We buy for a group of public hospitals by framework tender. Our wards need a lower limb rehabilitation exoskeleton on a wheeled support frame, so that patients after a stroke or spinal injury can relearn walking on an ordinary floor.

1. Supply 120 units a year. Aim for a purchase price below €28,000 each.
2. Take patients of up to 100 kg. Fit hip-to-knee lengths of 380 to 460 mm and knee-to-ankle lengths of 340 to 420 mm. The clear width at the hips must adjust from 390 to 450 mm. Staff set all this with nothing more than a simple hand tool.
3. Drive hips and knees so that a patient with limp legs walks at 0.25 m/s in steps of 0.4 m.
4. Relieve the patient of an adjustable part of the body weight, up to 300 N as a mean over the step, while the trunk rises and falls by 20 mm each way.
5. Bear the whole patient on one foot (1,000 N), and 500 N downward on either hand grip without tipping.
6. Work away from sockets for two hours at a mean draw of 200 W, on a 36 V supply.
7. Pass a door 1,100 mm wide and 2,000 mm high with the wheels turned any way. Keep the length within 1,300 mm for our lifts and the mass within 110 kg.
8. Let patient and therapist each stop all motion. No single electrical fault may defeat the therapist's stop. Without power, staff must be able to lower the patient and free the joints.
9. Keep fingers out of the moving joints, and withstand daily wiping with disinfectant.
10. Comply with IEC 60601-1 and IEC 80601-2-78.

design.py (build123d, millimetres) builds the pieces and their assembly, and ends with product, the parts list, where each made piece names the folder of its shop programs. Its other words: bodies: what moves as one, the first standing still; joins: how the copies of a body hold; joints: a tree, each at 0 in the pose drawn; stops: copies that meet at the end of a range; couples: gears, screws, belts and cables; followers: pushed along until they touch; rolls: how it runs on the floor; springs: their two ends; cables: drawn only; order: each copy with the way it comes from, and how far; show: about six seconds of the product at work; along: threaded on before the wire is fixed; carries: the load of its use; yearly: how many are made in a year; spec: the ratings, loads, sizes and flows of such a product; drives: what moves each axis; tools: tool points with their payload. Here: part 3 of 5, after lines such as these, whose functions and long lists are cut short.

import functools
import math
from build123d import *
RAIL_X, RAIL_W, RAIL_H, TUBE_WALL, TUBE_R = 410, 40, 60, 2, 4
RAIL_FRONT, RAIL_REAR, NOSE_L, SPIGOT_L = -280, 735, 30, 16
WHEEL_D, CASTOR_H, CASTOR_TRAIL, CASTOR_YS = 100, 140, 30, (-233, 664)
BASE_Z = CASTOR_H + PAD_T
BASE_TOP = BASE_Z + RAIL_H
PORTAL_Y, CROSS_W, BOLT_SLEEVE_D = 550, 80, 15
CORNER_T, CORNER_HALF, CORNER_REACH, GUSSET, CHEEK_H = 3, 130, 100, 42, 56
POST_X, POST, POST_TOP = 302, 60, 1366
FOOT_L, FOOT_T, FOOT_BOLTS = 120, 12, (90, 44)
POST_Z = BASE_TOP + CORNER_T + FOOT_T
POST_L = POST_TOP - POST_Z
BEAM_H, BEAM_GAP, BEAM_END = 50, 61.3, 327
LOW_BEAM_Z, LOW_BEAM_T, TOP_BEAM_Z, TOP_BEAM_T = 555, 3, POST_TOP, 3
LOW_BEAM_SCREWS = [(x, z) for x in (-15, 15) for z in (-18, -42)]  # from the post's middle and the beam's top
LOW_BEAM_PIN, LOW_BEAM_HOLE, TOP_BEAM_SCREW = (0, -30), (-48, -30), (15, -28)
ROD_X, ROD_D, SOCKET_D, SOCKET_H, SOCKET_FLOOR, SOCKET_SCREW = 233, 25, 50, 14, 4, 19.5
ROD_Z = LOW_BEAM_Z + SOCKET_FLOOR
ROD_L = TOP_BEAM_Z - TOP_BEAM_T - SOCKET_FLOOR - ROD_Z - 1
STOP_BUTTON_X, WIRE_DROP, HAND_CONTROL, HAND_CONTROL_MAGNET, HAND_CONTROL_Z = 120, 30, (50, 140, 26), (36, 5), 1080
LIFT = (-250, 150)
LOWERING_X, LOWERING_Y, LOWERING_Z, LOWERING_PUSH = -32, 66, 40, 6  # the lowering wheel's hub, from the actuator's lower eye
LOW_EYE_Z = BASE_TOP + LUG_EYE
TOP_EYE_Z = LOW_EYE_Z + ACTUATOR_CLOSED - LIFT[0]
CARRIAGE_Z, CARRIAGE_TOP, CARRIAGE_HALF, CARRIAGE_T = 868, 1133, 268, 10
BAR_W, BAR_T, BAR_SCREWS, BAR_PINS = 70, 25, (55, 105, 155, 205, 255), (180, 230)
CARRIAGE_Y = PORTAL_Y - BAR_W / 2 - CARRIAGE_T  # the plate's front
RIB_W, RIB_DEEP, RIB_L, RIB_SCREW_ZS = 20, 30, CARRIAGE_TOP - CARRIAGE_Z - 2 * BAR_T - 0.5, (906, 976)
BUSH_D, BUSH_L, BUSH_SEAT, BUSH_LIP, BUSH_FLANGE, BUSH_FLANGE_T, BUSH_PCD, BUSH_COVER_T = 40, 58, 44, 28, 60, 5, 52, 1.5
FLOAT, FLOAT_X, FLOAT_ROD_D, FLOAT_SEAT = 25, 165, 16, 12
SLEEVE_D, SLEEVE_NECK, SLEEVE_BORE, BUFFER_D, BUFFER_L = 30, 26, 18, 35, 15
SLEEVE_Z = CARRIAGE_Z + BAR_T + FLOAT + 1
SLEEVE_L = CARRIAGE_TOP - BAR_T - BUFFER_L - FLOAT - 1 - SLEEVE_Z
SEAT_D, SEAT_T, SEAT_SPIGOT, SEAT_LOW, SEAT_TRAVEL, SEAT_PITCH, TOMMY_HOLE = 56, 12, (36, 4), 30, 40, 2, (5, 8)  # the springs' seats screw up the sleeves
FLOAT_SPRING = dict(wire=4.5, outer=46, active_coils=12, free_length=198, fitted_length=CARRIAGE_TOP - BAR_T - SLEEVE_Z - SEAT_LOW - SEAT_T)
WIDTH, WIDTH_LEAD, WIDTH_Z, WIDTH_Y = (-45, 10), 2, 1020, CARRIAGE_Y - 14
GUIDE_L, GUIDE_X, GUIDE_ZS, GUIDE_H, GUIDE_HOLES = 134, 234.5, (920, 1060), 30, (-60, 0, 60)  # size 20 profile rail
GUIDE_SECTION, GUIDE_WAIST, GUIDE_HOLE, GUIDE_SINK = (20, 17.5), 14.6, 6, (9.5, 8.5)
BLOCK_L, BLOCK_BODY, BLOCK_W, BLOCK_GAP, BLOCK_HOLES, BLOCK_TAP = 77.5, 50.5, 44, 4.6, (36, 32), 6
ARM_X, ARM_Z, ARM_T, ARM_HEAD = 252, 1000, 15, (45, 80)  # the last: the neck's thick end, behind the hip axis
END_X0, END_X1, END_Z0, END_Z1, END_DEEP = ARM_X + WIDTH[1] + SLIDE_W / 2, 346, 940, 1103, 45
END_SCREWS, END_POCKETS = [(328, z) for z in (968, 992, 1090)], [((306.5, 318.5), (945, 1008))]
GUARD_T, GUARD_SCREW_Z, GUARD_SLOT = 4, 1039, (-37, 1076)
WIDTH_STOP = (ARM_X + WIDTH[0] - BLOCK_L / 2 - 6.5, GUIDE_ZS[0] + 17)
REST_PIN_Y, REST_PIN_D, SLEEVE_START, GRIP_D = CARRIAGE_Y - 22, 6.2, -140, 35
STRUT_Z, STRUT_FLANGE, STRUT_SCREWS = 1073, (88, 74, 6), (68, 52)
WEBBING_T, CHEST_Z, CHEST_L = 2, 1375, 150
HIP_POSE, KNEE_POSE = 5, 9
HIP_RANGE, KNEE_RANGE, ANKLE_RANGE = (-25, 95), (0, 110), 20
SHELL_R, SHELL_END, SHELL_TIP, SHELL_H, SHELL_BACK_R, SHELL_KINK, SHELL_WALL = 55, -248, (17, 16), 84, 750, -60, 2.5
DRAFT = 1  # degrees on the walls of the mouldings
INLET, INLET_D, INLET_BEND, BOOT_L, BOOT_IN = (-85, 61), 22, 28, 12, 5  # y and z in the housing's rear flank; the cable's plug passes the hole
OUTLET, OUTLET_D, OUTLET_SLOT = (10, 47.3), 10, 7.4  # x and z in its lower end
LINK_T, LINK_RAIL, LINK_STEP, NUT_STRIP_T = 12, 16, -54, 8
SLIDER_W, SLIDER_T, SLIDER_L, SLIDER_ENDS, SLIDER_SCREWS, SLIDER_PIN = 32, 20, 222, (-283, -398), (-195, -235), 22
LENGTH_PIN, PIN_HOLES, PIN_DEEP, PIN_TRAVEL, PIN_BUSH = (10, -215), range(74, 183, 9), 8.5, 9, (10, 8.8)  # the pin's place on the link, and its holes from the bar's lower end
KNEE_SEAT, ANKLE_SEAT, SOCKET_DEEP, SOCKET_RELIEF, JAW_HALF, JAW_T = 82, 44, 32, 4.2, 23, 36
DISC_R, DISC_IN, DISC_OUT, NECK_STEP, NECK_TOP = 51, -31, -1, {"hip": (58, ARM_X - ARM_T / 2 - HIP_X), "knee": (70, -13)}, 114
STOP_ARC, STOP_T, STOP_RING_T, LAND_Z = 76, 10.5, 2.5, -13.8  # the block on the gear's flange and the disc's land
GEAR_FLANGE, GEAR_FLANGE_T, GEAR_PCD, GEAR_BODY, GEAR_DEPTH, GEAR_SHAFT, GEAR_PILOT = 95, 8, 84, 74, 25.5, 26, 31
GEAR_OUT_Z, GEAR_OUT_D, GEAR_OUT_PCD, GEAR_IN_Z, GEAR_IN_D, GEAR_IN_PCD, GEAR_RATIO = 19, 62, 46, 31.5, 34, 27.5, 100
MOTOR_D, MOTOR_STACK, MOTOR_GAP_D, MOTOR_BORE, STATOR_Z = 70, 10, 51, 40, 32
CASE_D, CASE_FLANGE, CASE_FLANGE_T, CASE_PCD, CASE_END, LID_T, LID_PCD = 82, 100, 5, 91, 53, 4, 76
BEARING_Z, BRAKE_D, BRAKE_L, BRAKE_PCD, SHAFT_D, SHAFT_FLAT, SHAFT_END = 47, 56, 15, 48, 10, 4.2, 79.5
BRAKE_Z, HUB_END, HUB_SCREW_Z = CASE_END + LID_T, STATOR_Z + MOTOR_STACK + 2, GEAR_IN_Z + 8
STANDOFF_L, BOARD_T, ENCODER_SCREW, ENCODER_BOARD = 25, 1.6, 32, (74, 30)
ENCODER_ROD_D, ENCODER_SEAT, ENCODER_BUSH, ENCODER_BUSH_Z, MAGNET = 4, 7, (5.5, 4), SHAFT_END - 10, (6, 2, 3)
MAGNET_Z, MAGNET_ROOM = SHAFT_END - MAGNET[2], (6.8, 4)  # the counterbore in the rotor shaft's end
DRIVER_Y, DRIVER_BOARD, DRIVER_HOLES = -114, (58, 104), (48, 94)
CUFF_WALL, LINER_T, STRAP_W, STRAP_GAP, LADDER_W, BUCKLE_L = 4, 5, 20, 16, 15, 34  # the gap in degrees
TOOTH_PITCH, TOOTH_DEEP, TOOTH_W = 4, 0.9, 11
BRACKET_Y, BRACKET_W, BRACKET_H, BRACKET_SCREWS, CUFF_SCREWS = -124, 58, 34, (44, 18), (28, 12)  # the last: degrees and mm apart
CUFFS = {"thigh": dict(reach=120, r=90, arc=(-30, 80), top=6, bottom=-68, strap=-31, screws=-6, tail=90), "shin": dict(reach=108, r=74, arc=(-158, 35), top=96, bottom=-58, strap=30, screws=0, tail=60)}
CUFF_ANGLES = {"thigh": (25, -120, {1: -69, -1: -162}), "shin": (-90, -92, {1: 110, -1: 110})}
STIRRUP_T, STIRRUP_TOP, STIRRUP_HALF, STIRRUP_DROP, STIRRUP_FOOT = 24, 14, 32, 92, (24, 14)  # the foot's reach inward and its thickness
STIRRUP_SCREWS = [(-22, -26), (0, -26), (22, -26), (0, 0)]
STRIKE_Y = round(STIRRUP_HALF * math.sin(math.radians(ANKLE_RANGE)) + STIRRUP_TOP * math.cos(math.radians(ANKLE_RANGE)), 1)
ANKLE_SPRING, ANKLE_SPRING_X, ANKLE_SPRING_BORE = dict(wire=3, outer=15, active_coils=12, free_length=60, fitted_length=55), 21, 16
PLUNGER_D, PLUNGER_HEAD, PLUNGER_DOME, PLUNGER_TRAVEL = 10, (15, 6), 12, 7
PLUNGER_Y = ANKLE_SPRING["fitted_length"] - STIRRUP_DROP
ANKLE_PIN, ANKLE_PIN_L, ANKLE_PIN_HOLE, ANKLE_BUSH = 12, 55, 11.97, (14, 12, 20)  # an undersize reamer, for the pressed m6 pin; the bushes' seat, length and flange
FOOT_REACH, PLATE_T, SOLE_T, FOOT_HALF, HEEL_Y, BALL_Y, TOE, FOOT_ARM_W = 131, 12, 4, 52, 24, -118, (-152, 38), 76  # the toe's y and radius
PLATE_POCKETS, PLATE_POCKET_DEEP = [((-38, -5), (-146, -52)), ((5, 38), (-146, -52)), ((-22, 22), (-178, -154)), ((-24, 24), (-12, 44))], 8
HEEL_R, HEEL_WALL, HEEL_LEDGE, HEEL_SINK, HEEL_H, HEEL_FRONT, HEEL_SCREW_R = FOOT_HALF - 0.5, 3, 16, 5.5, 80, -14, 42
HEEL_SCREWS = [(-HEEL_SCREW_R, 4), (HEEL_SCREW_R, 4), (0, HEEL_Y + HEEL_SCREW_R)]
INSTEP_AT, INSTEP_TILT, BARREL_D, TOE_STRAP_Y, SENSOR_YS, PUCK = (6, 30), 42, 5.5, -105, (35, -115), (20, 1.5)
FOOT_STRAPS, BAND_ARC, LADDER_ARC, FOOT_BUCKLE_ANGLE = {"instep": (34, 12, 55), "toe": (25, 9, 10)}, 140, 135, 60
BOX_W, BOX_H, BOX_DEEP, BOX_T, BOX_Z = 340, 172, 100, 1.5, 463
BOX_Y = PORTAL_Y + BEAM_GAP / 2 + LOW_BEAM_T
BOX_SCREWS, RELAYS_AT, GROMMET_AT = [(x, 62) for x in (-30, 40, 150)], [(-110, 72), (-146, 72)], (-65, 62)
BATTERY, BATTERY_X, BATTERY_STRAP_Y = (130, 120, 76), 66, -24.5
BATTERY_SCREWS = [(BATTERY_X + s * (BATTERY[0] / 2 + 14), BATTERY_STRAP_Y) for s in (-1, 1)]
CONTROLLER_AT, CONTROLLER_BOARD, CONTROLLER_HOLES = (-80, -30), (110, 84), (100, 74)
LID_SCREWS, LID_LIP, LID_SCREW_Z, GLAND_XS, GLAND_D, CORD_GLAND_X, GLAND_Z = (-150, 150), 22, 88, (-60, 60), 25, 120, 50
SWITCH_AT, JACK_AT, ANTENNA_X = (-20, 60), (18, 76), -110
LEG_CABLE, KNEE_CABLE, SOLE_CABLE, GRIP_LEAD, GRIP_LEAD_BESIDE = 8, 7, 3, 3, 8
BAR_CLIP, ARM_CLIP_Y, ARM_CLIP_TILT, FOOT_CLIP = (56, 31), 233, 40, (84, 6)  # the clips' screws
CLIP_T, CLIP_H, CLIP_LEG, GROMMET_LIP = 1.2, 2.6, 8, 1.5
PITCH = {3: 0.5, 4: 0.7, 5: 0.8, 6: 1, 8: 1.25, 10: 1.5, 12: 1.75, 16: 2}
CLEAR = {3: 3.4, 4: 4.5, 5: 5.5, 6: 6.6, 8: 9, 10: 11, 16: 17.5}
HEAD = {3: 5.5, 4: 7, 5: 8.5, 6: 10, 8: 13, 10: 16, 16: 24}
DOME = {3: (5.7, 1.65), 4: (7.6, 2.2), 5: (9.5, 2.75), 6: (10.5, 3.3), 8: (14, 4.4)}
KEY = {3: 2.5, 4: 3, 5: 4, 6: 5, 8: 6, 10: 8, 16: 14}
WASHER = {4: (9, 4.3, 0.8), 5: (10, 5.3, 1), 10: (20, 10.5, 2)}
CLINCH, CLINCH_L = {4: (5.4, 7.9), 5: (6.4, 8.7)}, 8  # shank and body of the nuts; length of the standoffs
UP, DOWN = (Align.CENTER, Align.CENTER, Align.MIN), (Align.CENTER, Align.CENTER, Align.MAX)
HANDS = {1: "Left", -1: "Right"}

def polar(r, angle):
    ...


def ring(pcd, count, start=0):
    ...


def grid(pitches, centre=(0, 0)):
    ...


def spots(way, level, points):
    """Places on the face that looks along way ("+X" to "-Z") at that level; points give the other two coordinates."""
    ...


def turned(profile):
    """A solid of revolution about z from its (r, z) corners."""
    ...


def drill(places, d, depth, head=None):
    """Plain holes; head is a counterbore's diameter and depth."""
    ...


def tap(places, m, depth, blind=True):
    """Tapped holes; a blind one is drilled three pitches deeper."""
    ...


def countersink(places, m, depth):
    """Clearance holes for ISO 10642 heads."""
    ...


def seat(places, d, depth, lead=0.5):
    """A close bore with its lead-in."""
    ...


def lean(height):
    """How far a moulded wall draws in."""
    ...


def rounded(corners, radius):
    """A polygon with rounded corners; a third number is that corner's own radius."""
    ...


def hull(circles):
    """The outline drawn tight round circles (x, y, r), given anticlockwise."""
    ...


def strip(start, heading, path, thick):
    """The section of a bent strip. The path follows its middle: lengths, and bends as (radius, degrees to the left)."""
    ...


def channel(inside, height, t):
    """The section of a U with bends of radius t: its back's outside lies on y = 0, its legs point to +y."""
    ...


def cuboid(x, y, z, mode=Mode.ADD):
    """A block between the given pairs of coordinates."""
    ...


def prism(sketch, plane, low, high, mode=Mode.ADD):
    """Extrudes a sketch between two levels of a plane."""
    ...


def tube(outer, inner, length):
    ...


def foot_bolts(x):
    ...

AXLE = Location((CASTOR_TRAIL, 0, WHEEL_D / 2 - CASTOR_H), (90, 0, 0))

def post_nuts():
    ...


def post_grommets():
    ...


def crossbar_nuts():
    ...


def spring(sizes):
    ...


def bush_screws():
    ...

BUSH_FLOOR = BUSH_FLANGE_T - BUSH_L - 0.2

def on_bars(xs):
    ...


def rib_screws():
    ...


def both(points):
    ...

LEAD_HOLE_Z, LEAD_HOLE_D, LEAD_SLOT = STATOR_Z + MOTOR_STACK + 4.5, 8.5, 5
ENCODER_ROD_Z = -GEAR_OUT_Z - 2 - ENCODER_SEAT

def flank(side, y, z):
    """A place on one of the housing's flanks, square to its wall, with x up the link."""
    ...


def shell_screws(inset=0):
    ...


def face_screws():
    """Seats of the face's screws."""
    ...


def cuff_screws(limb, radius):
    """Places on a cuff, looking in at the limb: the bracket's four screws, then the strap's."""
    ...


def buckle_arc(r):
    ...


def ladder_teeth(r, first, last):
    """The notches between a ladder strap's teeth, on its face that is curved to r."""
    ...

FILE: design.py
def make_stirrup():
    """An angle from the ankle down to the foot plate; the two springs and their plungers stand inside it."""
    (reach, thick), inner, springs = STIRRUP_FOOT, -STIRRUP_T / 2, both([(ANKLE_SPRING_X, 0)])
    with BuildPart() as stirrup:
        cuboid((-STIRRUP_HALF, STIRRUP_HALF), (-STIRRUP_DROP, STIRRUP_TOP), (inner, -inner))
        cuboid((-STIRRUP_HALF, STIRRUP_HALF), (-STIRRUP_DROP, thick - STIRRUP_DROP), (inner - reach, inner))
        prism(rounded([(-9, -68), (9, -68), (9, -16), (-9, -16)], 6.5), Plane.XY, inner, -inner - 6, Mode.SUBTRACT)
        seat(spots("+Z", -inner, [(0, 0)]), ANKLE_PIN_HOLE, STIRRUP_T)
        drill(spots("-Y", -STIRRUP_DROP, springs), PLUNGER_D, STIRRUP_DROP + STIRRUP_TOP, head=(ANKLE_SPRING_BORE, STIRRUP_DROP + PLUNGER_Y + PLUNGER_HEAD[1]))
        tap(spots("-Y", -STIRRUP_DROP, STIRRUP_SCREWS[:-1]), 6, thick, blind=False)
        tap(spots("-Y", -STIRRUP_DROP, STIRRUP_SCREWS[-1:]), 6, 15)
    return stirrup.part


def make_ankle_spring():
    return spring(ANKLE_SPRING)


PLUNGER_L, PLUNGER_R = STRIKE_Y - PLUNGER_Y, PLUNGER_D / 2 - 0.04
PLUNGER_OUTSIDE = [(PLUNGER_R, PLUNGER_L - PLUNGER_DOME + math.sqrt(PLUNGER_DOME ** 2 - PLUNGER_R ** 2)), (PLUNGER_R, PLUNGER_HEAD[1]), (PLUNGER_HEAD[0] / 2, PLUNGER_HEAD[1]), (PLUNGER_HEAD[0] / 2, 0)]


def make_ankle_plunger():
    """Its head stops it where the foot is level, so the two preloads don't cancel: it takes 4 N m to move the ankle, and 8 to reach a stop."""
    with BuildPart() as plunger:
        with BuildSketch(Plane.XZ):
            with BuildLine():
                TangentArc((0, PLUNGER_L), PLUNGER_OUTSIDE[0], tangent=(1, 0))
                Polyline(*PLUNGER_OUTSIDE, (0, 0), (0, PLUNGER_L))
            make_face()
        revolve(axis=Axis.Z)
    return plunger.part


def foot_outline(hand):
    reach, half = hand * (FOOT_REACH + STIRRUP_T / 2), FOOT_ARM_W / 2
    with BuildSketch() as outline:
        add(hull([(0, HEEL_Y, FOOT_HALF), (0, BALL_Y, FOOT_HALF)]))
        add(hull([(0, BALL_Y, FOOT_HALF), (0, *TOE)]))
        arm = [(0, -half, 0), (reach, -half), (reach, half), (0, half, 0)]
        add(rounded(arm if hand > 0 else arm[::-1], 5))
        fillet([v for v in outline.vertices() if abs(abs(v.Y) - half) < 0.01 and abs(v.X) < 70], 12)
    return outline.sketch


def stirrup_screws(hand):
    return [(hand * (FOOT_REACH + z), x) for x, z in STIRRUP_SCREWS]


def toe_strap_screws():
    return [p for way, s in (("+X", 1), ("-X", -1)) for p in spots(way, s * FOOT_HALF, [(TOE_STRAP_Y, -PLATE_T / 2)])]


def make_foot_plate(hand):
    """Its origin lies on its top face, under the ankle's axis and the middle of the foot. The heel cup's ledge and its screws lie sunk."""
    outer, inner = FOOT_HALF + 0.5, HEEL_R - HEEL_LEDGE - 0.5
    middle, leg = (outer + inner) / 2, HEEL_Y - HEEL_FRONT + 5
    with BuildSketch() as rebate:
        add(strip((middle, HEEL_Y - leg), 90, [leg, (middle, 180), leg], outer - inner))
        fillet([v for v in rebate.vertices().group_by(Axis.Y)[0] if v.X * hand > 0 or abs(v.X) < middle], 4.5)
    with BuildPart() as plate:
        prism(foot_outline(hand), Plane.XY, -PLATE_T, 0)
        prism(rebate.sketch, Plane.XY, -HEEL_SINK, 0, Mode.SUBTRACT)
        for (left, right), (front, back) in PLATE_POCKETS:
            prism(rounded([(left, front), (right, front), (right, back), (left, back)], 9), Plane.XY, -PLATE_T, PLATE_POCKET_DEEP - PLATE_T, Mode.SUBTRACT)
        countersink(spots("-Z", -PLATE_T, stirrup_screws(hand)), 6, PLATE_T)
        tap(spots("+Z", 0, [*HEEL_SCREWS, (hand * FOOT_CLIP[0], FOOT_CLIP[1])]), 4, PLATE_T, blind=False)
        tap(toe_strap_screws(), 4, 8.5)
    return plate.part


def make_sole():
    with BuildPart() as sole:
        prism(foot_outline(1), Plane.XY, -SOLE_T / 2, SOLE_T / 2)
    return sole.part


def heel_body(inset, floor=0):
    """The cup's outside, drawn in by inset; it opens upward with its draft, and runs on past the cup's front."""
    r, front = HEEL_R - inset, HEEL_FRONT - 16
    with BuildPart() as body:
        with BuildSketch(Plane.XY.offset(floor)):
            add(rounded([(-r, front, 0), (r, front, 0), (r, HEEL_Y + r), (-r, HEEL_Y + r)], r - 0.5))
        extrude(amount=HEEL_H + 4 - floor, taper=-DRAFT)
    return body.part


def heel_side(margin):
    """All that lies under the cup's rim."""
    back = HEEL_Y + HEEL_R + margin
    with BuildPart() as side:
        prism(rounded([(HEEL_FRONT, 0, 0), (back, 0, 0), (back, HEEL_H, 0), (HEEL_Y + 14, HEEL_H, 25), (HEEL_FRONT + 3, 46, 12)], 0), Plane.YZ, -HEEL_R - margin, HEEL_R + margin)
    return side.part


def heel_hollow():
    with BuildPart() as hollow:
        add(heel_body(HEEL_WALL, HEEL_WALL))
        fillet(hollow.edges().group_by(Axis.Z)[0], 1.5)
        add(heel_body(HEEL_LEDGE))
    return hollow.part


def heel_moulding():
    with BuildPart() as cup:
        add(heel_body(0))
        add(heel_hollow(), mode=Mode.SUBTRACT)
        add(heel_side(3), mode=Mode.INTERSECT)
        drill(spots("+Z", HEEL_WALL, HEEL_SCREWS), CLEAR[4], HEEL_WALL)
    return cup.part


def make_heel_cup():
    with BuildPart() as cup:
        add(heel_moulding())
        drill(spots("+X", HEEL_R + 2, [INSTEP_AT]), BARREL_D + 0.1, 2 * HEEL_R + 4)
    return cup.part


def make_barrel_nut():  # its thin head lies against the heel cup's inside
    return turned([(2, 0.8), (5, 0.8), (6, 0.2), (6, 0), (BARREL_D / 2, 0), (BARREL_D / 2, -HEEL_WALL), (2, -HEEL_WALL)])


def foot_strap(kind, side, width, arc):
    """One half of an arch toward +z, with its origin between the two screws: the band (side -1), or the ladder strap that lies over its end."""
    _, tab, rise = FOOT_STRAPS[kind]
    start = side * (FOOT_HALF + WEBBING_T / 2)
    with BuildPart() as strap:
        prism(strip((start, -tab), 90, [tab + rise, (abs(start + WEBBING_T / 2), side * arc)], WEBBING_T), Plane.XZ, -width / 2, width / 2)
        drill(spots("+X", start + WEBBING_T / 2, [(0, 0)]), CLEAR[4], WEBBING_T)
    return strap.part


def make_foot_band(kind):
    return foot_strap(kind, -1, FOOT_STRAPS[kind][0], BAND_ARC)


def make_foot_ladder(kind):
    with BuildPart() as ladder:
        add(foot_strap(kind, 1, LADDER_W, LADDER_ARC))
        teeth = Pos(-WEBBING_T / 2, FOOT_STRAPS[kind][2]) * Rot(180, 0, 0) * ladder_teeth(FOOT_HALF + 1.5 * WEBBING_T, 5 - LADDER_ARC, -10)
        prism(teeth, Plane.XZ, -TOOTH_W / 2, TOOTH_W / 2, Mode.SUBTRACT)
    return ladder.part


def make_sole_sensor():
    return tube(26, 0, 1)


def make_sensor_puck():  # the highest point under the shoe
    return tube(PUCK[0], 0, PUCK[1])


# ================================================================ control box
def make_control_box():
    t, w, h = BOX_T, BOX_W / 2, BOX_H / 2
    with BuildPart() as box:
        prism(channel(BOX_W - 2 * t, BOX_DEEP, t), Plane.XZ, 2 * t - h, h - 2 * t)
        prism(channel(BOX_H - 2 * t, BOX_DEEP, t), Plane.YZ, 2 * t - w, w - 2 * t)
        drill(spots("+Z", t, [*BOX_SCREWS, *RELAYS_AT]), CLEAR[5], t)
        drill(spots("+Z", t, [GROMMET_AT]), 16, t)
        drill(spots("+Z", t, BATTERY_SCREWS), CLINCH[4][0], t)
        drill(spots("+Z", t, grid(CONTROLLER_HOLES, CONTROLLER_AT)), 4.2, t)
        drill(spots("+Y", h, [(x, LID_SCREW_Z) for x in LID_SCREWS]), CLINCH[4][0], BOX_H)
        drill(spots("+Y", h, [(x, GLAND_Z) for x in GLAND_XS]), GLAND_D + 0.2, t)
        drill(spots("+Y", h, [(CORD_GLAND_X, GLAND_Z)]), 16.2, t)
        drill(spots("+Y", h, [(ANTENNA_X, GLAND_Z)]), 6.4, t)
        drill(spots("-X", -w, [JACK_AT]), 8.2, t)
        cuboid((-w, t - w), (SWITCH_AT[0] - 15, SWITCH_AT[0] + 15), (SWITCH_AT[1] - 11, SWITCH_AT[1] + 11), Mode.SUBTRACT)
    return box.part


def make_box_lid():
    """Its origin lies on its outer face, and its lips point to +z."""
    with BuildPart() as lid:
        prism(channel(BOX_H + 0.1, LID_LIP + 2 * BOX_T, BOX_T), Plane.YZ, -BOX_W / 2, BOX_W / 2)
        drill(spots("+Y", BOX_H / 2 + 2, [(x, BOX_DEEP + 2 * BOX_T - LID_SCREW_Z) for x in LID_SCREWS]), CLEAR[4], BOX_H + 4)
        with BuildSketch():
            with Locations((-CONTROLLER_AT[0], 0)):
                with GridLocations(12, 90, 8, 2):
                    SlotOverall(40, 4, rotation=90)
        extrude(amount=BOX_T, mode=Mode.SUBTRACT)
    return lid.part


def make_battery():
    with BuildPart() as pack:
        Box(*BATTERY, align=UP)
        fillet(pack.edges(), 4)
    return pack.part


def make_battery_strap():
    t, half = BOX_T, BATTERY[0] / 2
    side = [22 - 2 * t, (1.5 * t, 90), BATTERY[2] - 3 * t, (1.5 * t, -90)]
    with BuildPart() as strap:
        prism(strip((-half - 22, t / 2), 0, [*side, 2 * half - 2 * t, *side[::-1]], t), Plane.XZ, -15, 15)
        prism(strip((15, BATTERY[2] + t / 2), 0, [BATTERY[1] / 2 - 15 - t, (1.5 * t, -90), 20], t), Plane.YZ, -20, 20)  # hooks over the pack's top
        drill(spots("+Z", t, [(x - BATTERY_X, 0) for x, _ in BATTERY_SCREWS]), CLEAR[4], t)
    return strap.part


def make_contactor():
    with BuildPart() as relay:
        cuboid((-8, 8), (-10, 7), (0, 2))
        cuboid((-16, 16), (-42, -10), (0, 32))
        for x in (-10, 0, 10):
            cuboid((x - 3.2, x + 3.2), (-30, -29.2), (32, 43))
        drill(spots("+Z", 2, [(0, 0)]), CLEAR[5], 2)
    return relay.part


def make_main_switch():
    with BuildPart() as switch:
        cuboid((-16.5, 16.5), (-12.5, 12.5), (0, 2))
        cuboid((-14.9, 14.9), (-10.9, 10.9), (-20, 0))
        prism(rounded([(-12, 2), (12, 2), (12, 7), (-12, 3)], 0), Plane.XZ, -9, 9)
        for x in (-1, 1):  # snap legs and terminals
            prism(rounded([(14.9 * x, -BOX_T), (15.5 * x, -BOX_T), (14.9 * x, -8)], 0), Plane.XZ, -4, 4)
            cuboid((6 * x, 6.8 * x), (-3.2, 3.2), (-30, -20))
    return switch.part


def make_charge_socket():
    return turned([(0, -13), (3.25, -13), (3.25, -8), (4, -8), (4, 0), (5, 0), (5, 2), (2.8, 2), (2.8, -7), (0, -7)])


def make_antenna():
    return turned([(0, -9), (3, -9), (3, 0), (5, 0), (5, 14), (4, 46), (0, 48)])


def make_cable_gland():
    with BuildPart() as gland:
        add(turned([(4.6, -8), (8, -8), (8, 0), (7.6, 0), (7.6, 5.5), (10.6, 5.5), (10.6, 19), (7.6, 25), (4.6, 25)]))
        with BuildSketch():
            RegularPolygon(9.5, 6, major_radius=False)
            Circle(4.6, mode=Mode.SUBTRACT)
        extrude(amount=3.5)
    return gland.part


def make_split_gland():
    """Its halves close round the cable once the plug has passed the box's hole."""
    r, bore = GLAND_D / 2, LEG_CABLE / 2
    with BuildPart() as gland:
        add(turned([(bore + 4, -14), (r, -14), (r, 0), (r + 1, 0), (r + 1, 21), (r - 3, 25), (bore, 25), (bore, 8), (bore + 4, 8)]))
        with BuildSketch():
            RegularPolygon(r + 3.5, 6, major_radius=False)
            Circle(r, mode=Mode.SUBTRACT)
        extrude(amount=6)
    return gland.part


def make_grommet(hole, bore, wall, flange):
    with BuildPart() as grommet:
        with Locations((0, 0, 0), (0, 0, -wall - GROMMET_LIP)):
            Cylinder(flange / 2, GROMMET_LIP, align=UP)
        fillet(grommet.edges().filter_by(GeomType.CIRCLE), 0.6)
        Cylinder(hole / 2, wall, align=DOWN)
        seat(spots("+Z", GROMMET_LIP, [(0, 0)]), bore, wall + 2 * GROMMET_LIP, lead=0.3)
    return grommet.part


def make_cable_boot(d, second=0):
    """Slit along one side, it snaps into a housing's wall, grips a cable and keeps it from kinking there; a second, thin lead may pass beside."""
    r, wall = INLET_D / 2, -SHELL_WALL
    with BuildPart() as boot:
        add(turned([(d / 2, -BOOT_IN), (r - 0.5, -BOOT_IN), (r + 1.2, wall), (r, wall), (r, 0), (r + 1.6, 0), (r + 1.6, 2), (d / 2 + 2, 3), (d / 2 + 0.8, BOOT_L), (d / 2, BOOT_L)]))
        if second:
            drill(spots("+Z", BOOT_L, [(-GRIP_LEAD_BESIDE, 0)]), second, BOOT_L + BOOT_IN)
    return boot.part


def make_cable_clip(d):
    """A P-clip with its screw at the origin; the cable runs along y."""
    t, leg = CLIP_T, d / 2 + CLIP_LEG + 5
    loop, bend = (d + t) / 2, 1 + t / 2
    fall = math.degrees(math.asin((d / 2 + t - (CLIP_H - t / 2) - bend) / (loop + bend)))
    with BuildPart() as clip:
        prism(strip((5, t / 2), 180, [leg, (loop, -270 - fall), (bend, 90 + fall), leg - polar(loop + bend, fall)[0]], t), Plane.XZ, -5, 5)
        fillet(clip.edges().filter_by(Axis.Z).group_by(Axis.X)[-1], 4)
        drill(spots("+Z", CLIP_H, [(0, 0)]), 4.4, CLIP_H)
    return clip.part


# ================================================================ standard fasteners
def screw(head, d, length, top, key):
    with BuildPart() as part:
        add(turned([(0, -length), (0.4 * d, -length), (d / 2, 0.1 * d - length), *head, (0, top)]))
        with BuildSketch(Plane.XY.offset(top)):
            RegularPolygon(key / 2, 6, major_radius=False)
        extrude(amount=-0.4 * d, mode=Mode.SUBTRACT)
    return part.part


def make_cap_screw(d, length):
    r = HEAD[d] / 2
    return screw([(d / 2, 0), (r, 0), (r, 0.9 * d), (r - 0.1 * d, d)], d, length, d, KEY[d])


def make_button_screw(d, length):
    r, h = DOME[d][0] / 2, DOME[d][1]
    return screw([(d / 2, 0), (r, 0), (r, 0.15 * h), (0.85 * r, 0.55 * h), (0.5 * r, h)], d, length, h, 0.6 * d)


def make_countersunk_screw(d, length):
    return screw([(d / 2, -0.62 * d), (1.12 * d, 0)], d, length, 0, 0.62 * d)


def make_tapping_screw(d, length):
    return screw([(d / 2, 0), (0.95 * d, 0), (0.95 * d, 0.45 * d), (0.65 * d, 0.83 * d)], d, length, 0.83 * d, 0.6 * d)


def make_nut(d, flats, height):
    with BuildPart() as nut:
        with BuildSketch():
            RegularPolygon(flats / 2, 6, major_radius=False)
            Circle(d / 2, mode=Mode.SUBTRACT)
        extrude(amount=height)
    return nut.part


def make_dome_nut():
    with BuildPart() as nut:
        add(make_nut(10, 16, 8))
        add(turned([(5, 8), (7.6, 8), (7.6, 12.4), (6.6, 16.2), (3.8, 19), (0, 20), (0, 12), (5, 12)]))
    return nut.part


def make_pin(d, length):
    return turned([(0, 0), (d / 2 - 0.4, 0), (d / 2, 0.8), (d / 2, length - 0.8), (d / 2 - 0.4, length), (0, length)])


def make_spring_pin(d, length):
    with BuildPart() as pin:
        add(turned([(0.3 * d, 0), (0.4 * d, 0), (d / 2, -0.75), (d / 2, 0.75 - length), (0.4 * d, -length), (0.3 * d, -length)]))
        cuboid((-0.06 * d, 0.06 * d), (-d, 0), (-length, 0), Mode.SUBTRACT)
    return pin.part


def make_washer(d):
    return tube(*WASHER[d])


def make_clinch_standoff():
    return tube(4.2, 3, CLINCH_L)


def make_clinch_nut(d):
    shank, body = (size / 2 for size in CLINCH[d])
    return turned([(d / 2, -0.9), (shank, -0.9), (shank, 0), (body, 0), (body, 2), (d / 2, 2)])


def make_rivet_nut():
    return turned([(2.8, 0.6), (3.95, 0.6), (3.95, 0), (3.5, 0), (3.5, -11.5), (3.1, -11.9), (2.5, -11.9), (2.5, -6.4), (2.8, -6.4)])


# ================================================================ where the pieces go, and in which order
X, Y, Z = Vector(1, 0, 0), Vector(0, 1, 0), Vector(0, 0, 1)
WORLD, UPRIGHT, OVER, CENTRE = Location(), Rot(90, 0, 0), Rot(0, 180, 0), [(0, 0)]
PLACES, BODIES, ORDER = {}, {"frame": []}, []
JOINS, JOINTS, STOPS, COUPLES, FOLLOWERS, SPRINGS, DRIVES, WHEELS, CABLES = ([] for _ in range(9))


def at(frame, *point):
    return [round(v, 3) for v in (frame * Pos(*point or (0, 0, 0))).position]


def toward(frame, way):
    return [round(v, 5) + 0 for v in (frame * Pos(way)).position - frame.position]


def place(piece, body, places):
    """Adds copies of a piece to a body, and gives their names."""
    known = PLACES.setdefault(piece, [])
    names = [f"{piece}-{len(known) + k + 1}" for k in range(len(places))]
    known += places
    BODIES.setdefault(body, []).extend(names)
    return names


def step(steps, names, way, travel, **words):
    steps.append({"put": names, **(words or {"from": list(way), "travel": travel})})


def put(steps, piece, body, places, way=Z, travel=60, **words):
    """Places copies and fits them; way, in the piece's own axes, is where they come from."""
    names, ways = place(piece, body, places), [tuple(toward(p, way)) for p in places]
    for direction in dict.fromkeys(ways):
        step(steps, [n for n, w in zip(names, ways) if w == direction], direction, travel, **words)
    return names


def mount(steps, name, group, way, travel):
    """Fits what was built aside."""
    steps.append({"group": name, "steps": group})
    step(steps, ["@" + name], way, travel)


def join(kind, these, those):
    JOINS.extend([a, those[k * len(those) // len(these)], kind] for k, a in enumerate(these))


def joint(name, kind, on, moves, frame, axis, span=None, **words):
    JOINTS.append({"name": name, "type": kind, "on": on, "moves": moves, "at": at(frame), "axis": list(axis), **({"range": list(span)} if span else {}), **words})


def stops(name, span, low, high):
    STOPS.extend({"joint": name, "at": end, "between": pair} for end, pair in zip(span, (low, high)))


def cable(d, *stations, finish="black rubber"):
    """Each station is a body, a frame, and a point and a direction in that frame."""
    CABLES.append({"d": d, "finish": finish, "through": [[body, at(frame, *point), toward(frame, Vector(way).normalized())] for body, frame, point, way in stations]})


def pair(x, y, z, turn=WORLD):
    return [Pos(s * x, y, z) * turn for s in HANDS]


def raised(places, by):
    return [p * Pos(0, 0, by) for p in places]


def fit_clips(steps, d, body, places):
    put(steps, f"Cable clip {d}", body, places, travel=20)
    put(steps, "Washer M4", body, raised(places, CLIP_H), travel=20)
    put(steps, "Button screw M4x8, nylon patch", body, raised(places, CLIP_H + WASHER[4][2]), travel=20)

def build_base():
    middle, corners = BASE_Z + RAIL_H / 2, [Pos(s * RAIL_X, PORTAL_Y, BASE_TOP) * Rot(0, 0, 90 - 90 * s) for s in HANDS]
    cross = put(ORDER, "Cross member", "frame", [Pos(0, PORTAL_Y, middle)])
    sleeves = put(ORDER, "Bolt sleeve", "frame", [Pos(x, PORTAL_Y + y, BASE_Z) for s in HANDS for x, y in foot_bolts(s * POST_X)], travel=70)
    rails = put(ORDER, "Base rail", "frame", pair(RAIL_X, RAIL_FRONT, middle), travel=80)
    saddles = put(ORDER, "Corner saddle", "frame", corners, travel=80)
    cheeks = put(ORDER, "Corner cheek", "frame", [c * Pos(-RAIL_W / 2, s * CROSS_W / 2, -CHEEK_H / 2) * Rot(90 - 90 * s, 0, 0) for c in corners for s in HANDS], Y - X)
    pads = put(ORDER, "Castor pad", "frame", [Pos(s * RAIL_X, y, CASTOR_H) for s in HANDS for y in CASTOR_YS], -Z)
    lug = put(ORDER, "Lift lug", "frame", [Pos(0, PORTAL_Y, BASE_TOP) * Rot(0, 0, 90) * UPRIGHT], Y)
    for these, those in ((sleeves, cross), (rails, cross), (saddles, rails), (saddles, cross), (cheeks, saddles), (cheeks, rails), (cheeks, cross), (pads, rails), (lug, cross)):
        join("weld", these, those)
    join("glue", put(ORDER, "Rail nose", "frame", pair(RAIL_X, RAIL_FRONT, middle), -Y), rails)
    join("press", put(ORDER, "Rail plug", "frame", pair(RAIL_X, RAIL_REAR, middle, Rot(-90, 0, 0))), rails)
    for y, end in zip(CASTOR_YS, ("Front", "Rear")):
        for s, hand in HANDS.items():
            name, frame = f"{end} {hand}".lower(), Pos(s * RAIL_X, y, CASTOR_H) * Rot(0, 0, -90)
            hood, wheel = f"{name} castor", f"{name} wheel"
            tyres = place(f"{end} castor tyre", wheel, [frame * AXLE * Pos(0, 0, z) for z in (18, -37)])
            unit = place(f"{end} castor stem", "frame", [frame]) + place(f"{end} castor hood", hood, [frame]) + place(f"{end} castor wheels", wheel, [frame * AXLE]) + tyres
            if end == "Front":
                unit += place("Castor brake pedal", hood, [frame]) + place("Castor release pedal", hood, [frame])
            step(ORDER, unit, -Z, 40)
            joint(f"{name} swivel", "hinge", "frame", hood, frame, Z)
            joint(wheel, "hinge", hood, wheel, frame * AXLE, X)
            WHEELS.append([wheel, *tyres])
    return lug


def build_posts():
    posts, feet = [], [Pos(s * POST_X, PORTAL_Y, POST_Z - FOOT_T) * Rot(0, 0, 90 - 90 * s) for s in HANDS]
    for foot, hand in zip(feet, HANDS.values()):
        group = []
        plate = put(group, "Post foot", "frame", [foot])
        posts += put(group, "Post", "frame", raised([foot], FOOT_T))
        join("weld", posts[-1:], plate)
        # Rivet nuts are set with a pulling tool and bulge behind the wall
        join("crimp", put(group, "Rivet nut M5", "frame", foot * Pos(0, 0, FOOT_T) * post_nuts(), travel=20), posts[-1:])
        mount(ORDER, f"{hand} post".lower(), group, Z, 40)
    under, over = ([p for foot in feet for p in foot * spots(way, level, foot_bolts(0))] for way, level in (("-Z", -CORNER_T - RAIL_H), ("+Z", FOOT_T)))
    put(ORDER, "Washer M10", "frame", under + over)
    put(ORDER, "Cap screw M10x90, thread lock", "frame", raised(under, WASHER[10][2]), travel=100)
    put(ORDER, "Dome nut M10", "frame", raised(over, WASHER[10][2]))
    return posts


def beam_screws(z, t, screws):
    points = [(s * (POST_X + x), z + dz) for s in HANDS for x, dz in screws]
    put(ORDER, "Button screw M5x16, thread lock", "frame", spots("-Y", PORTAL_Y - BEAM_GAP / 2 - t, points) + spots("+Y", PORTAL_Y + BEAM_GAP / 2 + t, points))


def build_float(steps):
    """The carriage's two bars, with the yoke and its springs between them."""
    top, bottom, yoke = Pos(0, PORTAL_Y, CARRIAGE_TOP), Pos(0, PORTAL_Y, CARRIAGE_Z) * OVER, []
    feet = pair(FLOAT_X, PORTAL_Y, SLEEVE_Z)
    arch = put(yoke, "Yoke", "yoke", [Pos(0, PORTAL_Y, TOP_EYE_Z) * UPRIGHT])
    sleeves = put(yoke, "Yoke sleeve", "yoke", feet, travel=160)
    lower, upper = put(yoke, "Yoke bush", "yoke", pair(FLOAT_X, PORTAL_Y, SLEEVE_Z, OVER)), put(yoke, "Yoke bush", "yoke", raised(feet, SLEEVE_L))
    join("weld", sleeves, arch)
    join("press", lower + upper, sleeves * 2)
    seats = [f"{hand} spring seat".lower() for hand in HANDS.values()]
    for body, frame, sleeve in zip(seats, raised(feet, SEAT_LOW), sleeves):
        seat_ = put(yoke, "Spring seat", body, [frame], travel=SLEEVE_L)
        joint(body, "screw", "yoke", body, frame, Z, (0, 360 * SEAT_TRAVEL / SEAT_PITCH), pitch=SEAT_PITCH, holds_by=[*seat_, sleeve])
    bar = put(steps, "Carriage bar", "carriage", [bottom])
    fit_clips(steps, LEG_CABLE, "carriage", [Pos(s * BAR_CLIP[0], PORTAL_Y + BAR_CLIP[1], CARRIAGE_Z + BAR_T) * Rot(0, 0, 90 + 90 * s) for s in HANDS])
    put(steps, "Float rod", "carriage", pair(FLOAT_X, PORTAL_Y, CARRIAGE_Z + BAR_T - FLOAT_SEAT))
    put(steps, "Button screw M8x20, thread lock", "carriage", bottom * spots("+Z", -5, both([(FLOAT_X, 0)])))
    mount(steps, "yoke", yoke, Z, 220)
    buffers = put(steps, "Float buffer", "carriage", pair(FLOAT_X, PORTAL_Y, CARRIAGE_TOP - BAR_T - BUFFER_L), travel=110)
    for body, low in zip(seats, raised(feet, SEAT_LOW + SEAT_T)):
        name = put(steps, "Float spring", "carriage", [low], travel=170)[0]
        SPRINGS.append({"copy": name, "from": [body, at(low)], "to": ["carriage", at(low, 0, 0, FLOAT_SPRING["fitted_length"])]})
    join("glue", buffers, put(steps, "Carriage bar", "carriage", [top]))
    bushes = [b * p for b in (top, bottom) for p in spots("+Z", 0, both([(ROD_X, 0)]))]
    put(steps, "Bush housing", "carriage", bushes, travel=70)
    put(steps, "Ball bush", "carriage", raised(bushes, BUSH_FLOOR + BUSH_L), travel=70)
    put(steps, "Bush cover", "carriage", raised(bushes, BUSH_FLANGE_T))
    put(steps, "Button screw M4x12, thread lock", "carriage", [b * p for b in (top, bottom) for p in spots("+Z", BUSH_FLANGE_T + BUSH_COVER_T, bush_screws())])
    front = []
    plate = put(front, "Carriage plate", "carriage", [Pos(0, CARRIAGE_Y + CARRIAGE_T, 0) * UPRIGHT])
    put(front, "Carriage rib", "carriage", pair(STRUT_SCREWS[0] / 2, CARRIAGE_Y + CARRIAGE_T + RIB_DEEP / 2, (CARRIAGE_Z + CARRIAGE_TOP) / 2), Y)
    put(front, "Cap screw M6x20, thread lock", "carriage", spots("-Y", CARRIAGE_Y, rib_screws()))
    mount(steps, "carriage plate", front, -Y, 60)
    join("press", put(steps, "Spring pin 4x16", "carriage", spots("-Y", CARRIAGE_Y, on_bars(BAR_PINS))), plate)
    put(steps, "Cap screw M6x20, thread lock", "carriage", spots("-Y", CARRIAGE_Y, on_bars(BAR_SCREWS)))
    joint("lift", "slide", "frame", "yoke", Pos(0, PORTAL_Y, TOP_EYE_Z), Z, LIFT)
    # As drawn the springs carry carriage and legs. With their seats screwed up they carry 380 N of the wearer too, still at mid-travel.
    joint("float", "slide", "yoke", "carriage", Pos(0, PORTAL_Y, SLEEVE_Z), Z, (-FLOAT, FLOAT), holds_by="load", after={"lift": FLOAT})
    stops("float", (-FLOAT, FLOAT), [buffers[0], upper[0]], [bar[0], lower[0]])


def build_width_drive(steps):
    """Two slides on profile rails, moved by one screw with a handwheel."""
    axis = Location(Plane((0, WIDTH_Y, WIDTH_Z), x_dir=-Z, z_dir=X))
    for s, hand in HANDS.items():
        for z in GUIDE_ZS:
            rail = place("Width rail", "carriage", [Pos(s * GUIDE_X, CARRIAGE_Y, z) * UPRIGHT])
            put(steps, "Width block", f"{hand} hip arm".lower(), [Pos(s * ARM_X, CARRIAGE_Y, z) * UPRIGHT])
            steps[-1]["put"] += rail
    for holes, shift in ((GUIDE_HOLES[:2], GUIDE_X - ARM_X + BLOCK_L / 2 + 6), (GUIDE_HOLES[2:], -10)):  # the blocks are pushed off the holes, onto their transport rails
        put(steps, "Cap screw M5x20, class 12.9, thread lock", "carriage", spots("-Y", CARRIAGE_Y - GUIDE_SECTION[1] + GUIDE_SINK[1], both([(GUIDE_X + x, z) for x in holes for z in GUIDE_ZS])))
        steps[-1]["aside"] = {f"Width block-{k + 1}": [shift if k < 2 else -shift, 0, 0] for k in range(4)}
    stop_screws = put(steps, "Cap screw M8x10, thread lock", "carriage", spots("-Y", CARRIAGE_Y, both([WIDTH_STOP])))
    spindle = place("Width screw", "handwheel", [axis])
    nuts = [place("Width nut", f"{hand} hip arm".lower(), [Pos(s * ARM_X, WIDTH_Y, WIDTH_Z) * UPRIGHT])[0] for s, hand in HANDS.items()]
    step(steps, spindle + nuts, -Y, 60)
    joint("handwheel", "hinge", "carriage", "handwheel", axis, X, [360 * w / WIDTH_LEAD for w in WIDTH], holds_by=[spindle[0], nuts[0]])
    for k, (s, hand) in enumerate(HANDS.items()):
        side, end, outward = hand.lower(), [], "+X" if s > 0 else "-X"
        block = put(end, f"{hand} end block", "carriage", [Pos(0, CARRIAGE_Y, 0)])
        join("press", put(end, "Width screw bush", "carriage", [Location(Plane((s * END_X0, WIDTH_Y, WIDTH_Z), z_dir=-s * X))]), block)
        mount(steps, f"{side} end block", end, s * X, 90)
        put(steps, "Cap screw M6x40, thread lock", "carriage", spots("-Y", CARRIAGE_Y - 31, [(s * x, z) for x, z in END_SCREWS]))
        put(steps, "Post guard", "carriage", [Location(Plane((s * (END_X1 + GUARD_T / 2), CARRIAGE_Y, WIDTH_Z), x_dir=Y, z_dir=X))], s * Z)
        put(steps, "Button screw M6x16, thread lock", "carriage", spots(outward, s * (END_X1 + GUARD_T), [(REST_PIN_Y, GUARD_SCREW_Z)]))
        joint(f"{side} width", "slide", "carriage", f"{side} hip arm", Pos(s * ARM_X, WIDTH_Y, WIDTH_Z), s * X, WIDTH)
        stops(f"{side} width", WIDTH, [f"Width block-{2 * k + 1}", stop_screws[k]], [f"Slide plate-{k + 1}", block[0]])
        COUPLES.append({"follows": f"{side} width", "drive": "handwheel", "ratio": WIDTH_LEAD / 360, "between": [nuts[k], spindle[0]], "unit": True, "left": s > 0})
    return axis


CONTROL = Location(Plane((-POST_X, PORTAL_Y + POST / 2, HAND_CONTROL_Z), x_dir=-X, z_dir=Y))


def build_portal():
    posts, low_eye, top_eye = build_posts(), Pos(0, PORTAL_Y, LOW_EYE_Z), Pos(0, PORTAL_Y, TOP_EYE_Z)
    actuator = place("Actuator housing", "frame", [low_eye]) + place("Actuator rod", "yoke", [top_eye])
    crank = low_eye * Location(Plane((LOWERING_X, LOWERING_Y, LOWERING_Z), x_dir=-Z, z_dir=Y))
    step(ORDER, actuator + place("Lowering wheel", "lowering wheel", [crank]), Z, 60)
    joint("lowering wheel", "hinge", "frame", "lowering wheel", crank, Y)
    # The actuator has no brake: its screw locks itself, and its own switches end the stroke
    DRIVES.append({"joint": "lift", "by": actuator, "rated": 3000, "peak": 3000, "speed": 15, "brake": True})
    put(ORDER, "Load pin", "frame", low_eye * spots("+X", 14, [(0, 0)]))
    put(ORDER, "Lock nut M10", "frame", low_eye * spots("-X", -14, [(0, 0)]))
    low, lower = Pos(0, PORTAL_Y, LOW_BEAM_Z), []
    crossbar = put(lower, "Lower crossbar", "frame", [low])
    join("press", put(lower, "Clinch nut M5", "frame", low * crossbar_nuts(), travel=20), crossbar)
    mount(ORDER, "lower crossbar", lower, Z, POST_L)
    beam_screws(LOW_BEAM_Z, LOW_BEAM_T, LOW_BEAM_SCREWS)
    pins = both([(POST_X + LOW_BEAM_PIN[0], LOW_BEAM_Z + LOW_BEAM_PIN[1])])
    join("press", put(ORDER, "Spring pin 4x8", "frame", spots("-Y", PORTAL_Y - BEAM_GAP / 2 - LOW_BEAM_T, pins) + spots("+Y", PORTAL_Y + BEAM_GAP / 2 + LOW_BEAM_T, pins)), crossbar)
    put(ORDER, "Rod socket", "frame", pair(ROD_X, PORTAL_Y, LOW_BEAM_Z))
    carriage = []
    build_float(carriage)
    axis = build_width_drive(carriage)
    mount(ORDER, "carriage", carriage, Z, POST_TOP - CARRIAGE_Z + 20)
    put(ORDER, "Lock nut M10", "yoke", top_eye * spots("-Y", -10, [(0, 0)]), Y, 60)
    put(ORDER, "Cap screw M10x35", "yoke", top_eye * spots("+Y", 10, [(0, 0)]))
    put(ORDER, "Guide rod", "frame", pair(ROD_X, PORTAL_Y, ROD_Z), travel=ROD_L + 20)
    put(ORDER, "Cap screw M16x25, thread lock", "frame", spots("-Z", LOW_BEAM_Z - LOW_BEAM_T, both([(ROD_X, PORTAL_Y)])), travel=80)
    top = []
    put(top, "Top crossbar", "frame", [Pos(0, PORTAL_Y, TOP_BEAM_Z)])
    sockets = put(top, "Stop socket", "frame", pair(ROD_X, PORTAL_Y, TOP_BEAM_Z - TOP_BEAM_T, OVER))
    STOPS.append({"joint": "lift", "at": LIFT[1], "between": ["Bush cover-1", sockets[0]]})
    put(top, "Button screw M5x12, thread lock", "frame", spots("+Z", TOP_BEAM_Z, both([(ROD_X + k * SOCKET_SCREW, PORTAL_Y) for k in (-1, 1)])))
    for button in pair(STOP_BUTTON_X, PORTAL_Y + BEAM_GAP / 2 + TOP_BEAM_T, TOP_BEAM_Z - WIRE_DROP, Rot(-90, 0, 90)):
        step(top, place("Stop button body", "frame", [button]) + place("Stop button head", "frame", [button]), Y, 30)
        put(top, "Stop button nut", "frame", raised([button], 2 - TOP_BEAM_T), -Z, 15)
        put(top, "Stop button contacts", "frame", [button], X)
    mount(ORDER, "top crossbar", top, Z, 90)
    beam_screws(TOP_BEAM_Z, TOP_BEAM_T, [TOP_BEAM_SCREW])
    join("snap", put(ORDER, "Post grommet", "frame", Pos(POST_X, PORTAL_Y, POST_Z) * post_grommets(), travel=8), posts[:1])
    join("press", put(ORDER, "Post plug", "frame", pair(POST_X, PORTAL_Y, POST_TOP)), posts)
    control, unit = [], place("Hand control", "frame", [CONTROL]) + place("Hand control stop", "frame", [CONTROL * Pos(0, 36, HAND_CONTROL[2])])
    step(control, unit, Y, 30)
    magnet = put(control, "Hand control magnet", "frame", [CONTROL], -Z)
    join("glue", magnet, unit[:1])
    mount(ORDER, "hand control", control, Y, 30)
    join("magnet", magnet, posts[1:])
    return axis


BOX = Location(Plane((0, BOX_Y, BOX_Z), x_dir=-X, z_dir=Y))


def build_control_box():
    group, t, roof, side = [], BOX_T, BOX_H / 2, -BOX_W / 2
    on = lambda way, level, points: BOX * spots(way, level, points)
    lid_screws, controller = [(x, LID_SCREW_Z) for x in LID_SCREWS], grid(CONTROLLER_HOLES, CONTROLLER_AT)
    box = put(group, "Control box", "frame", [BOX])
    join("press", put(group, "Clinch nut M4", "frame", on("-Z", 0, BATTERY_SCREWS) + on("-Y", roof - t, lid_screws) + on("+Y", t - roof, lid_screws), travel=20), box)
    join("press", put(group, "Clinch standoff M3x8", "frame", on("+Z", 0, controller), -Z), box)
    join("snap", put(group, "Main switch", "frame", on("-X", side, [SWITCH_AT])), box)
    join("snap", put(group, "Box grommet", "frame", on("+Z", t, [GROMMET_AT])), box)
    for piece, places, nut, height in (("Charge socket", on("-X", side, [JACK_AT]), "Thin nut M8", 4), ("Antenna", on("+Y", roof, [(ANTENNA_X, GLAND_Z)]), "Thin nut M6", 3),
                                       ("Cable gland", on("+Y", roof, [(CORD_GLAND_X, GLAND_Z)]), "Thin nut M16", 8), ("Split gland", on("+Y", roof, [(x, GLAND_Z) for x in GLAND_XS]), "Gland nut M25", 6)):
        put(group, piece, "frame", places)
        put(group, nut, "frame", raised(places, -t - height), -Z, 15)
    mount(ORDER, "control box", group, Y, 30)
    put(ORDER, "Button screw M5x8, thread lock", "frame", on("+Z", t, BOX_SCREWS), travel=110)
    put(ORDER, "Contactor", "frame", on("+Z", t, RELAYS_AT), path=[[0, 0, -3], [0, 110, 0]])
    put(ORDER, "Button screw M5x12, thread lock", "frame", on("+Z", t + 2, RELAYS_AT), travel=20)
    put(ORDER, "Controller board", "frame", on("+Z", CLINCH_L, [CONTROLLER_AT]), travel=110)
    put(ORDER, "Button screw M3x6", "frame", on("+Z", CLINCH_L + BOARD_T, controller), travel=25)
    put(ORDER, "Battery", "frame", on("+Z", t, [(BATTERY_X, BATTERY_STRAP_Y)]), travel=110)
    put(ORDER, "Battery strap", "frame", on("+Z", t, [(BATTERY_X, BATTERY_STRAP_Y)]), travel=110)
    put(ORDER, "Button screw M4x8, nylon patch", "frame", on("+Z", 2 * t, BATTERY_SCREWS), travel=110)
    put(ORDER, "Box lid", "frame", [BOX * Pos(0, 0, BOX_DEEP + 2 * t) * OVER], -Z)
    put(ORDER, "Button screw M4x8, nylon patch", "frame", on("+Y", roof + t + 0.05, lid_screws) + on("-Y", -roof - t - 0.05, lid_screws))


def cuff_frame(limb, link):
    return link * Location(Plane((0, BRACKET_Y, -CUFFS[limb]["reach"]), x_dir=Z, z_dir=Y))


def fit_board(steps, piece, body, frame, way, posts):
    put(steps, "Standoff M3x25", body, posts)
    put(steps, piece, body, [frame], way)
    put(steps, "Button screw M3x6", body, raised(posts, STANDOFF_L + BOARD_T))


def build_joint(steps, kind, s, fixed, link, upper, lower):
    """One drive, from the gear unit to the encoder. The link carries it; the output is screwed to the disc, which stands at fixed."""
    hand, name = HANDS[s], f"{HANDS[s].lower()} {kind}"
    rotor, on, stator, hub, output = f"{name} rotor", lambda way, level, points: link * spots(way, level, points), [], [], []
    plate = put(steps, "Link plate", lower, [link])
    limb = "thigh" if kind == "hip" else "shin"
    put(steps, f"{limb.capitalize()} cuff bracket", lower, [cuff_frame(limb, link)], -X)
    put(steps, "Cap screw M5x25, thread lock", lower, on("+Z", LINK_RAIL, grid(BRACKET_SCREWS, (0, BRACKET_Y))))
    gear = place("Gear housing", lower, [link * OVER]) + place("Gear output", upper, [fixed * OVER * Rot(0, 0, 22.5)]) + place("Gear input", rotor, [link * OVER])
    step(steps, gear, toward(link, -Z), 60)
    block = put(steps, "Stop block", lower, raised([link], -GEAR_FLANGE_T), -Z)
    put(steps, "Cap screw M3x20, thread lock", lower, on("-Z", -GEAR_FLANGE_T - STOP_RING_T, ring(GEAR_PCD, 12)))
    spindle = put(hub, "Rotor shaft", rotor, [link])
    magnets = put(hub, "Motor rotor", rotor, raised([link], STATOR_Z))
    join("glue", magnets, spindle)
    join("press", put(hub, "Encoder bush", rotor, raised([link], ENCODER_BUSH_Z), travel=20), spindle)
    join("press", put(hub, "Bearing inner ring", rotor, raised([link], BEARING_Z), travel=40), spindle)
    hub[-1]["put"] += place("Bearing outer ring", lower, raised([link], BEARING_Z))
    mount(steps, rotor, hub, toward(link, Z), 30)
    put(steps, "Cap screw M3x12, thread lock", rotor, on("+Z", HUB_SCREW_Z, ring(GEAR_IN_PCD, 6)))
    case = put(stator, "Motor housing", lower, [link])
    stack = put(stator, "Motor stator", lower, raised([link], STATOR_Z))
    stator[-1]["put"] += place("Motor windings", lower, raised([link], STATOR_Z))
    join("glue", stack, case)
    join("press", put(stator, "Lead bush", lower, on("-Y", -CASE_D / 2, [(0, LEAD_HOLE_Z)]), travel=10), case)
    mount(steps, f"{name} stator", stator, toward(link, Z), 80)
    put(steps, "Cap screw M4x12, thread lock", lower, on("+Z", LINK_T + CASE_FLANGE_T, ring(CASE_PCD, 4, 45)))
    put(steps, "Motor end plate", lower, [link], travel=40)
    put(steps, "Cap screw M3x10, thread lock", lower, on("+Z", BRAKE_Z, ring(LID_PCD, 4, 45)))
    fit_board(steps, "Driver board", lower, link * Pos(0, DRIVER_Y, LINK_RAIL + STANDOFF_L), Z, on("+Z", LINK_RAIL, grid(DRIVER_HOLES, (0, DRIVER_Y))))
    put(steps, "Brake body", lower, raised([link], BRAKE_Z))
    steps[-1]["put"] += place("Brake disc", rotor, raised([link], BRAKE_Z)) + place("Brake release lever", lower, raised([link], BRAKE_Z + BRAKE_L))
    put(steps, "Cap screw M3x20, thread lock", lower, on("+Z", BRAKE_Z + BRAKE_L, ring(BRAKE_PCD, 3, 90)))
    join("glue", put(steps, "Rotor encoder magnet", rotor, raised([link], SHAFT_END - 3)), spindle)
    disc = put(output, f"{hand} {kind} disc", upper, [fixed])
    rod = put(output, "Encoder rod", upper, raised([fixed], ENCODER_ROD_Z))
    join("glue", rod, disc)
    mount(steps, f"{name} disc", output, toward(link, -Z), 120)
    put(steps, "Cap screw M4x12, thread lock", upper, fixed * spots("-Z", DISC_IN + 5, ring(GEAR_OUT_PCD, 8, 22.5)))
    join("glue", put(steps, "Output encoder magnet", upper, raised([fixed], MAGNET_Z)), rod)
    fit_board(steps, "Encoder board", lower, link * Pos(0, 0, BRAKE_Z + STANDOFF_L + BOARD_T) * Rot(180, 0, 0), -Z, on("+Z", BRAKE_Z, ring(2 * ENCODER_SCREW, 2)))
    span = [a - HIP_POSE for a in HIP_RANGE] if kind == "hip" else [a - KNEE_POSE for a in KNEE_RANGE]
    axis = -X if kind == "hip" else X
    joint(name, "hinge", upper, lower, link, axis, span)
    joint(rotor, "hinge", lower, rotor, link, axis)
    stops(name, span, block + disc, block + disc)
    COUPLES.append({"follows": rotor, "drive": name, "ratio": GEAR_RATIO, "between": [gear[2], gear[1]], "unit": True})
    DRIVES.append({"joint": name, "by": stack + magnets, "rated": 40, "peak": 82, "speed": 117, "brake": True})
    return plate


def build_link(steps, s, link, body, slider, length, feed, plate):
    """The sliding bar that sets a link's length, and the housing over the drive."""
    on, name = lambda way, level, points: link * spots(way, level, points), f"{body} length"
    pin, pin_out = f"{body} pin", 360 * PIN_TRAVEL / PITCH[6]
    bush = put(steps, "Pin bush", body, [link * Pos(*LENGTH_PIN, LINK_T - PIN_BUSH[1] - 0.2)])
    join("press", bush, plate)
    bar = put(steps, "Sliding bar", slider, [link * Pos(0, -length, LINK_T + SLIDER_T / 2)], -Y, SLIDER_L)
    put(steps, "Nut strip", body, on("+Z", LINK_T + SLIDER_T, [(0, sum(SLIDER_SCREWS) / 2)]))
    screws = put(steps, "Button screw M8x40", body, on("-Z", 0, [(0, y) for y in SLIDER_SCREWS]))
    pin_screw = put(steps, "Cap screw M6x20", pin, on("-Z", 0, [LENGTH_PIN]))
    joint(pin, "screw", body, pin, link * Pos(*LENGTH_PIN), toward(link, -Z), (0, pin_out), pitch=PITCH[6], holds_by=pin_screw + bush)
    shell = put(steps, f"{HANDS[s]} housing shell", body, [link], travel=100)
    join("snap", put(steps, f"Cable boot {feed}", body, [link * flank(s, *INLET)], travel=20), shell)
    join("snap", put(steps, "Housing grommet", body, [link * Pos(s * OUTLET[0], SHELL_END + lean(OUTLET[1]), OUTLET[1]) * Rot(90 - DRAFT, 0, 0)], travel=8), shell)
    put(steps, "Button screw M3x8", body, link * shell_screws(), travel=20)
    put(steps, "Housing face", body, [link])
    put(steps, "Tapping screw 2.9x9.5", body, link * face_screws())
    span = [-end - length for end in SLIDER_ENDS]
    # The two clamp screws squeeze the bar between link plate and nut strip, and the pin bears the load. It is set with the foot lifted clear of the floor and the pin screwed back.
    joint(name, "slide", body, slider, link * Pos(0, -length, LINK_T), toward(link, -Y), span, holds_by=bar + plate, after={"lift": LIFT[1], pin: pin_out})
    stops(name, span, bar + screws[1:], bar + screws[:1])


def pin_bar_end(steps, frame, body, seat_y):
    put(steps, "Button screw M8x20, thread lock", body, frame * (spots("+X", JAW_HALF, [(seat_y + SLIDER_PIN, 0)]) + spots("-X", -JAW_HALF, [(seat_y + SLIDER_PIN, 0)])))


def build_cuff(limb, s, link, body):
    c, title, group = CUFFS[limb], limb.capitalize(), []
    frame = cuff_frame(limb, link)
    screws, anchor = frame * cuff_screws(limb, c["r"] - CUFF_WALL - 0.2), frame * spots("+X", c["r"] + WEBBING_T, [(0, c["strap"])])
    around = lambda angle, z: [frame * Pos(0, 0, z) * Rot(0, 0, s * angle) * Rot(90 - 90 * s, 0, 0)]
    liner, buckle, pads = CUFF_ANGLES[limb]
    cuff = put(group, f"{HANDS[s]} {limb} cuff", body, [frame])
    strap = put(group, f"{title} strap", body, around(buckle, c["strap"]), in_place="threaded")
    put(group, "Countersunk screw M4x14, thread lock", body, screws[4:])
    put(group, "Washer M4", body, anchor)
    put(group, "Lock nut M4", body, raised(anchor, WASHER[4][2]))
    mount(ORDER, f"{body} cuff", group, toward(frame, -X), 20)
    put(ORDER, "Countersunk screw M4x14, thread lock", body, screws[:4], travel=30)
    join("glue", put(ORDER, f"{title} liner", body, around(liner, (c["top"] + c["bottom"]) / 2), -X, 20), cuff)
    join("sew", put(ORDER, f"{title} buckle", body, around(buckle - buckle_arc(c["r"] + WEBBING_T) / 2, c["strap"]), X, 20), strap)
    join("sew", put(ORDER, f"{title} ladder strap", body, around(buckle, c["strap"]), in_place="threaded"), strap)
    join("sew", put(ORDER, "Thigh pad" if limb == "thigh" else "Calf pad", body, around(pads[s], c["strap"]), -X, 20), strap)


def build_foot_strap(steps, kind, frame, body):
    """A band with a ratchet buckle on the foot's outer side, and a ladder strap through it."""
    title, sides = kind.capitalize(), frame * (spots("+X", FOOT_HALF + WEBBING_T, [(0, 0)]) + spots("-X", -FOOT_HALF - WEBBING_T, [(0, 0)]))
    band = put(steps, f"{title} strap", body, [frame], in_place="threaded")
    join("sew", put(steps, "Foot buckle", body, [frame * Pos(-WEBBING_T / 2, 0, FOOT_STRAPS[kind][2]) * UPRIGHT * Rot(0, 0, FOOT_BUCKLE_ANGLE)], X, 20), band)
    put(steps, f"{title} ladder strap", body, [frame], in_place="threaded")
    put(steps, "Washer M4", body, sides, travel=10)
    put(steps, "Button screw M4x6, nylon patch" if kind == "instep" else "Button screw M4x10, nylon patch", body, raised(sides, WASHER[4][2]), travel=20)
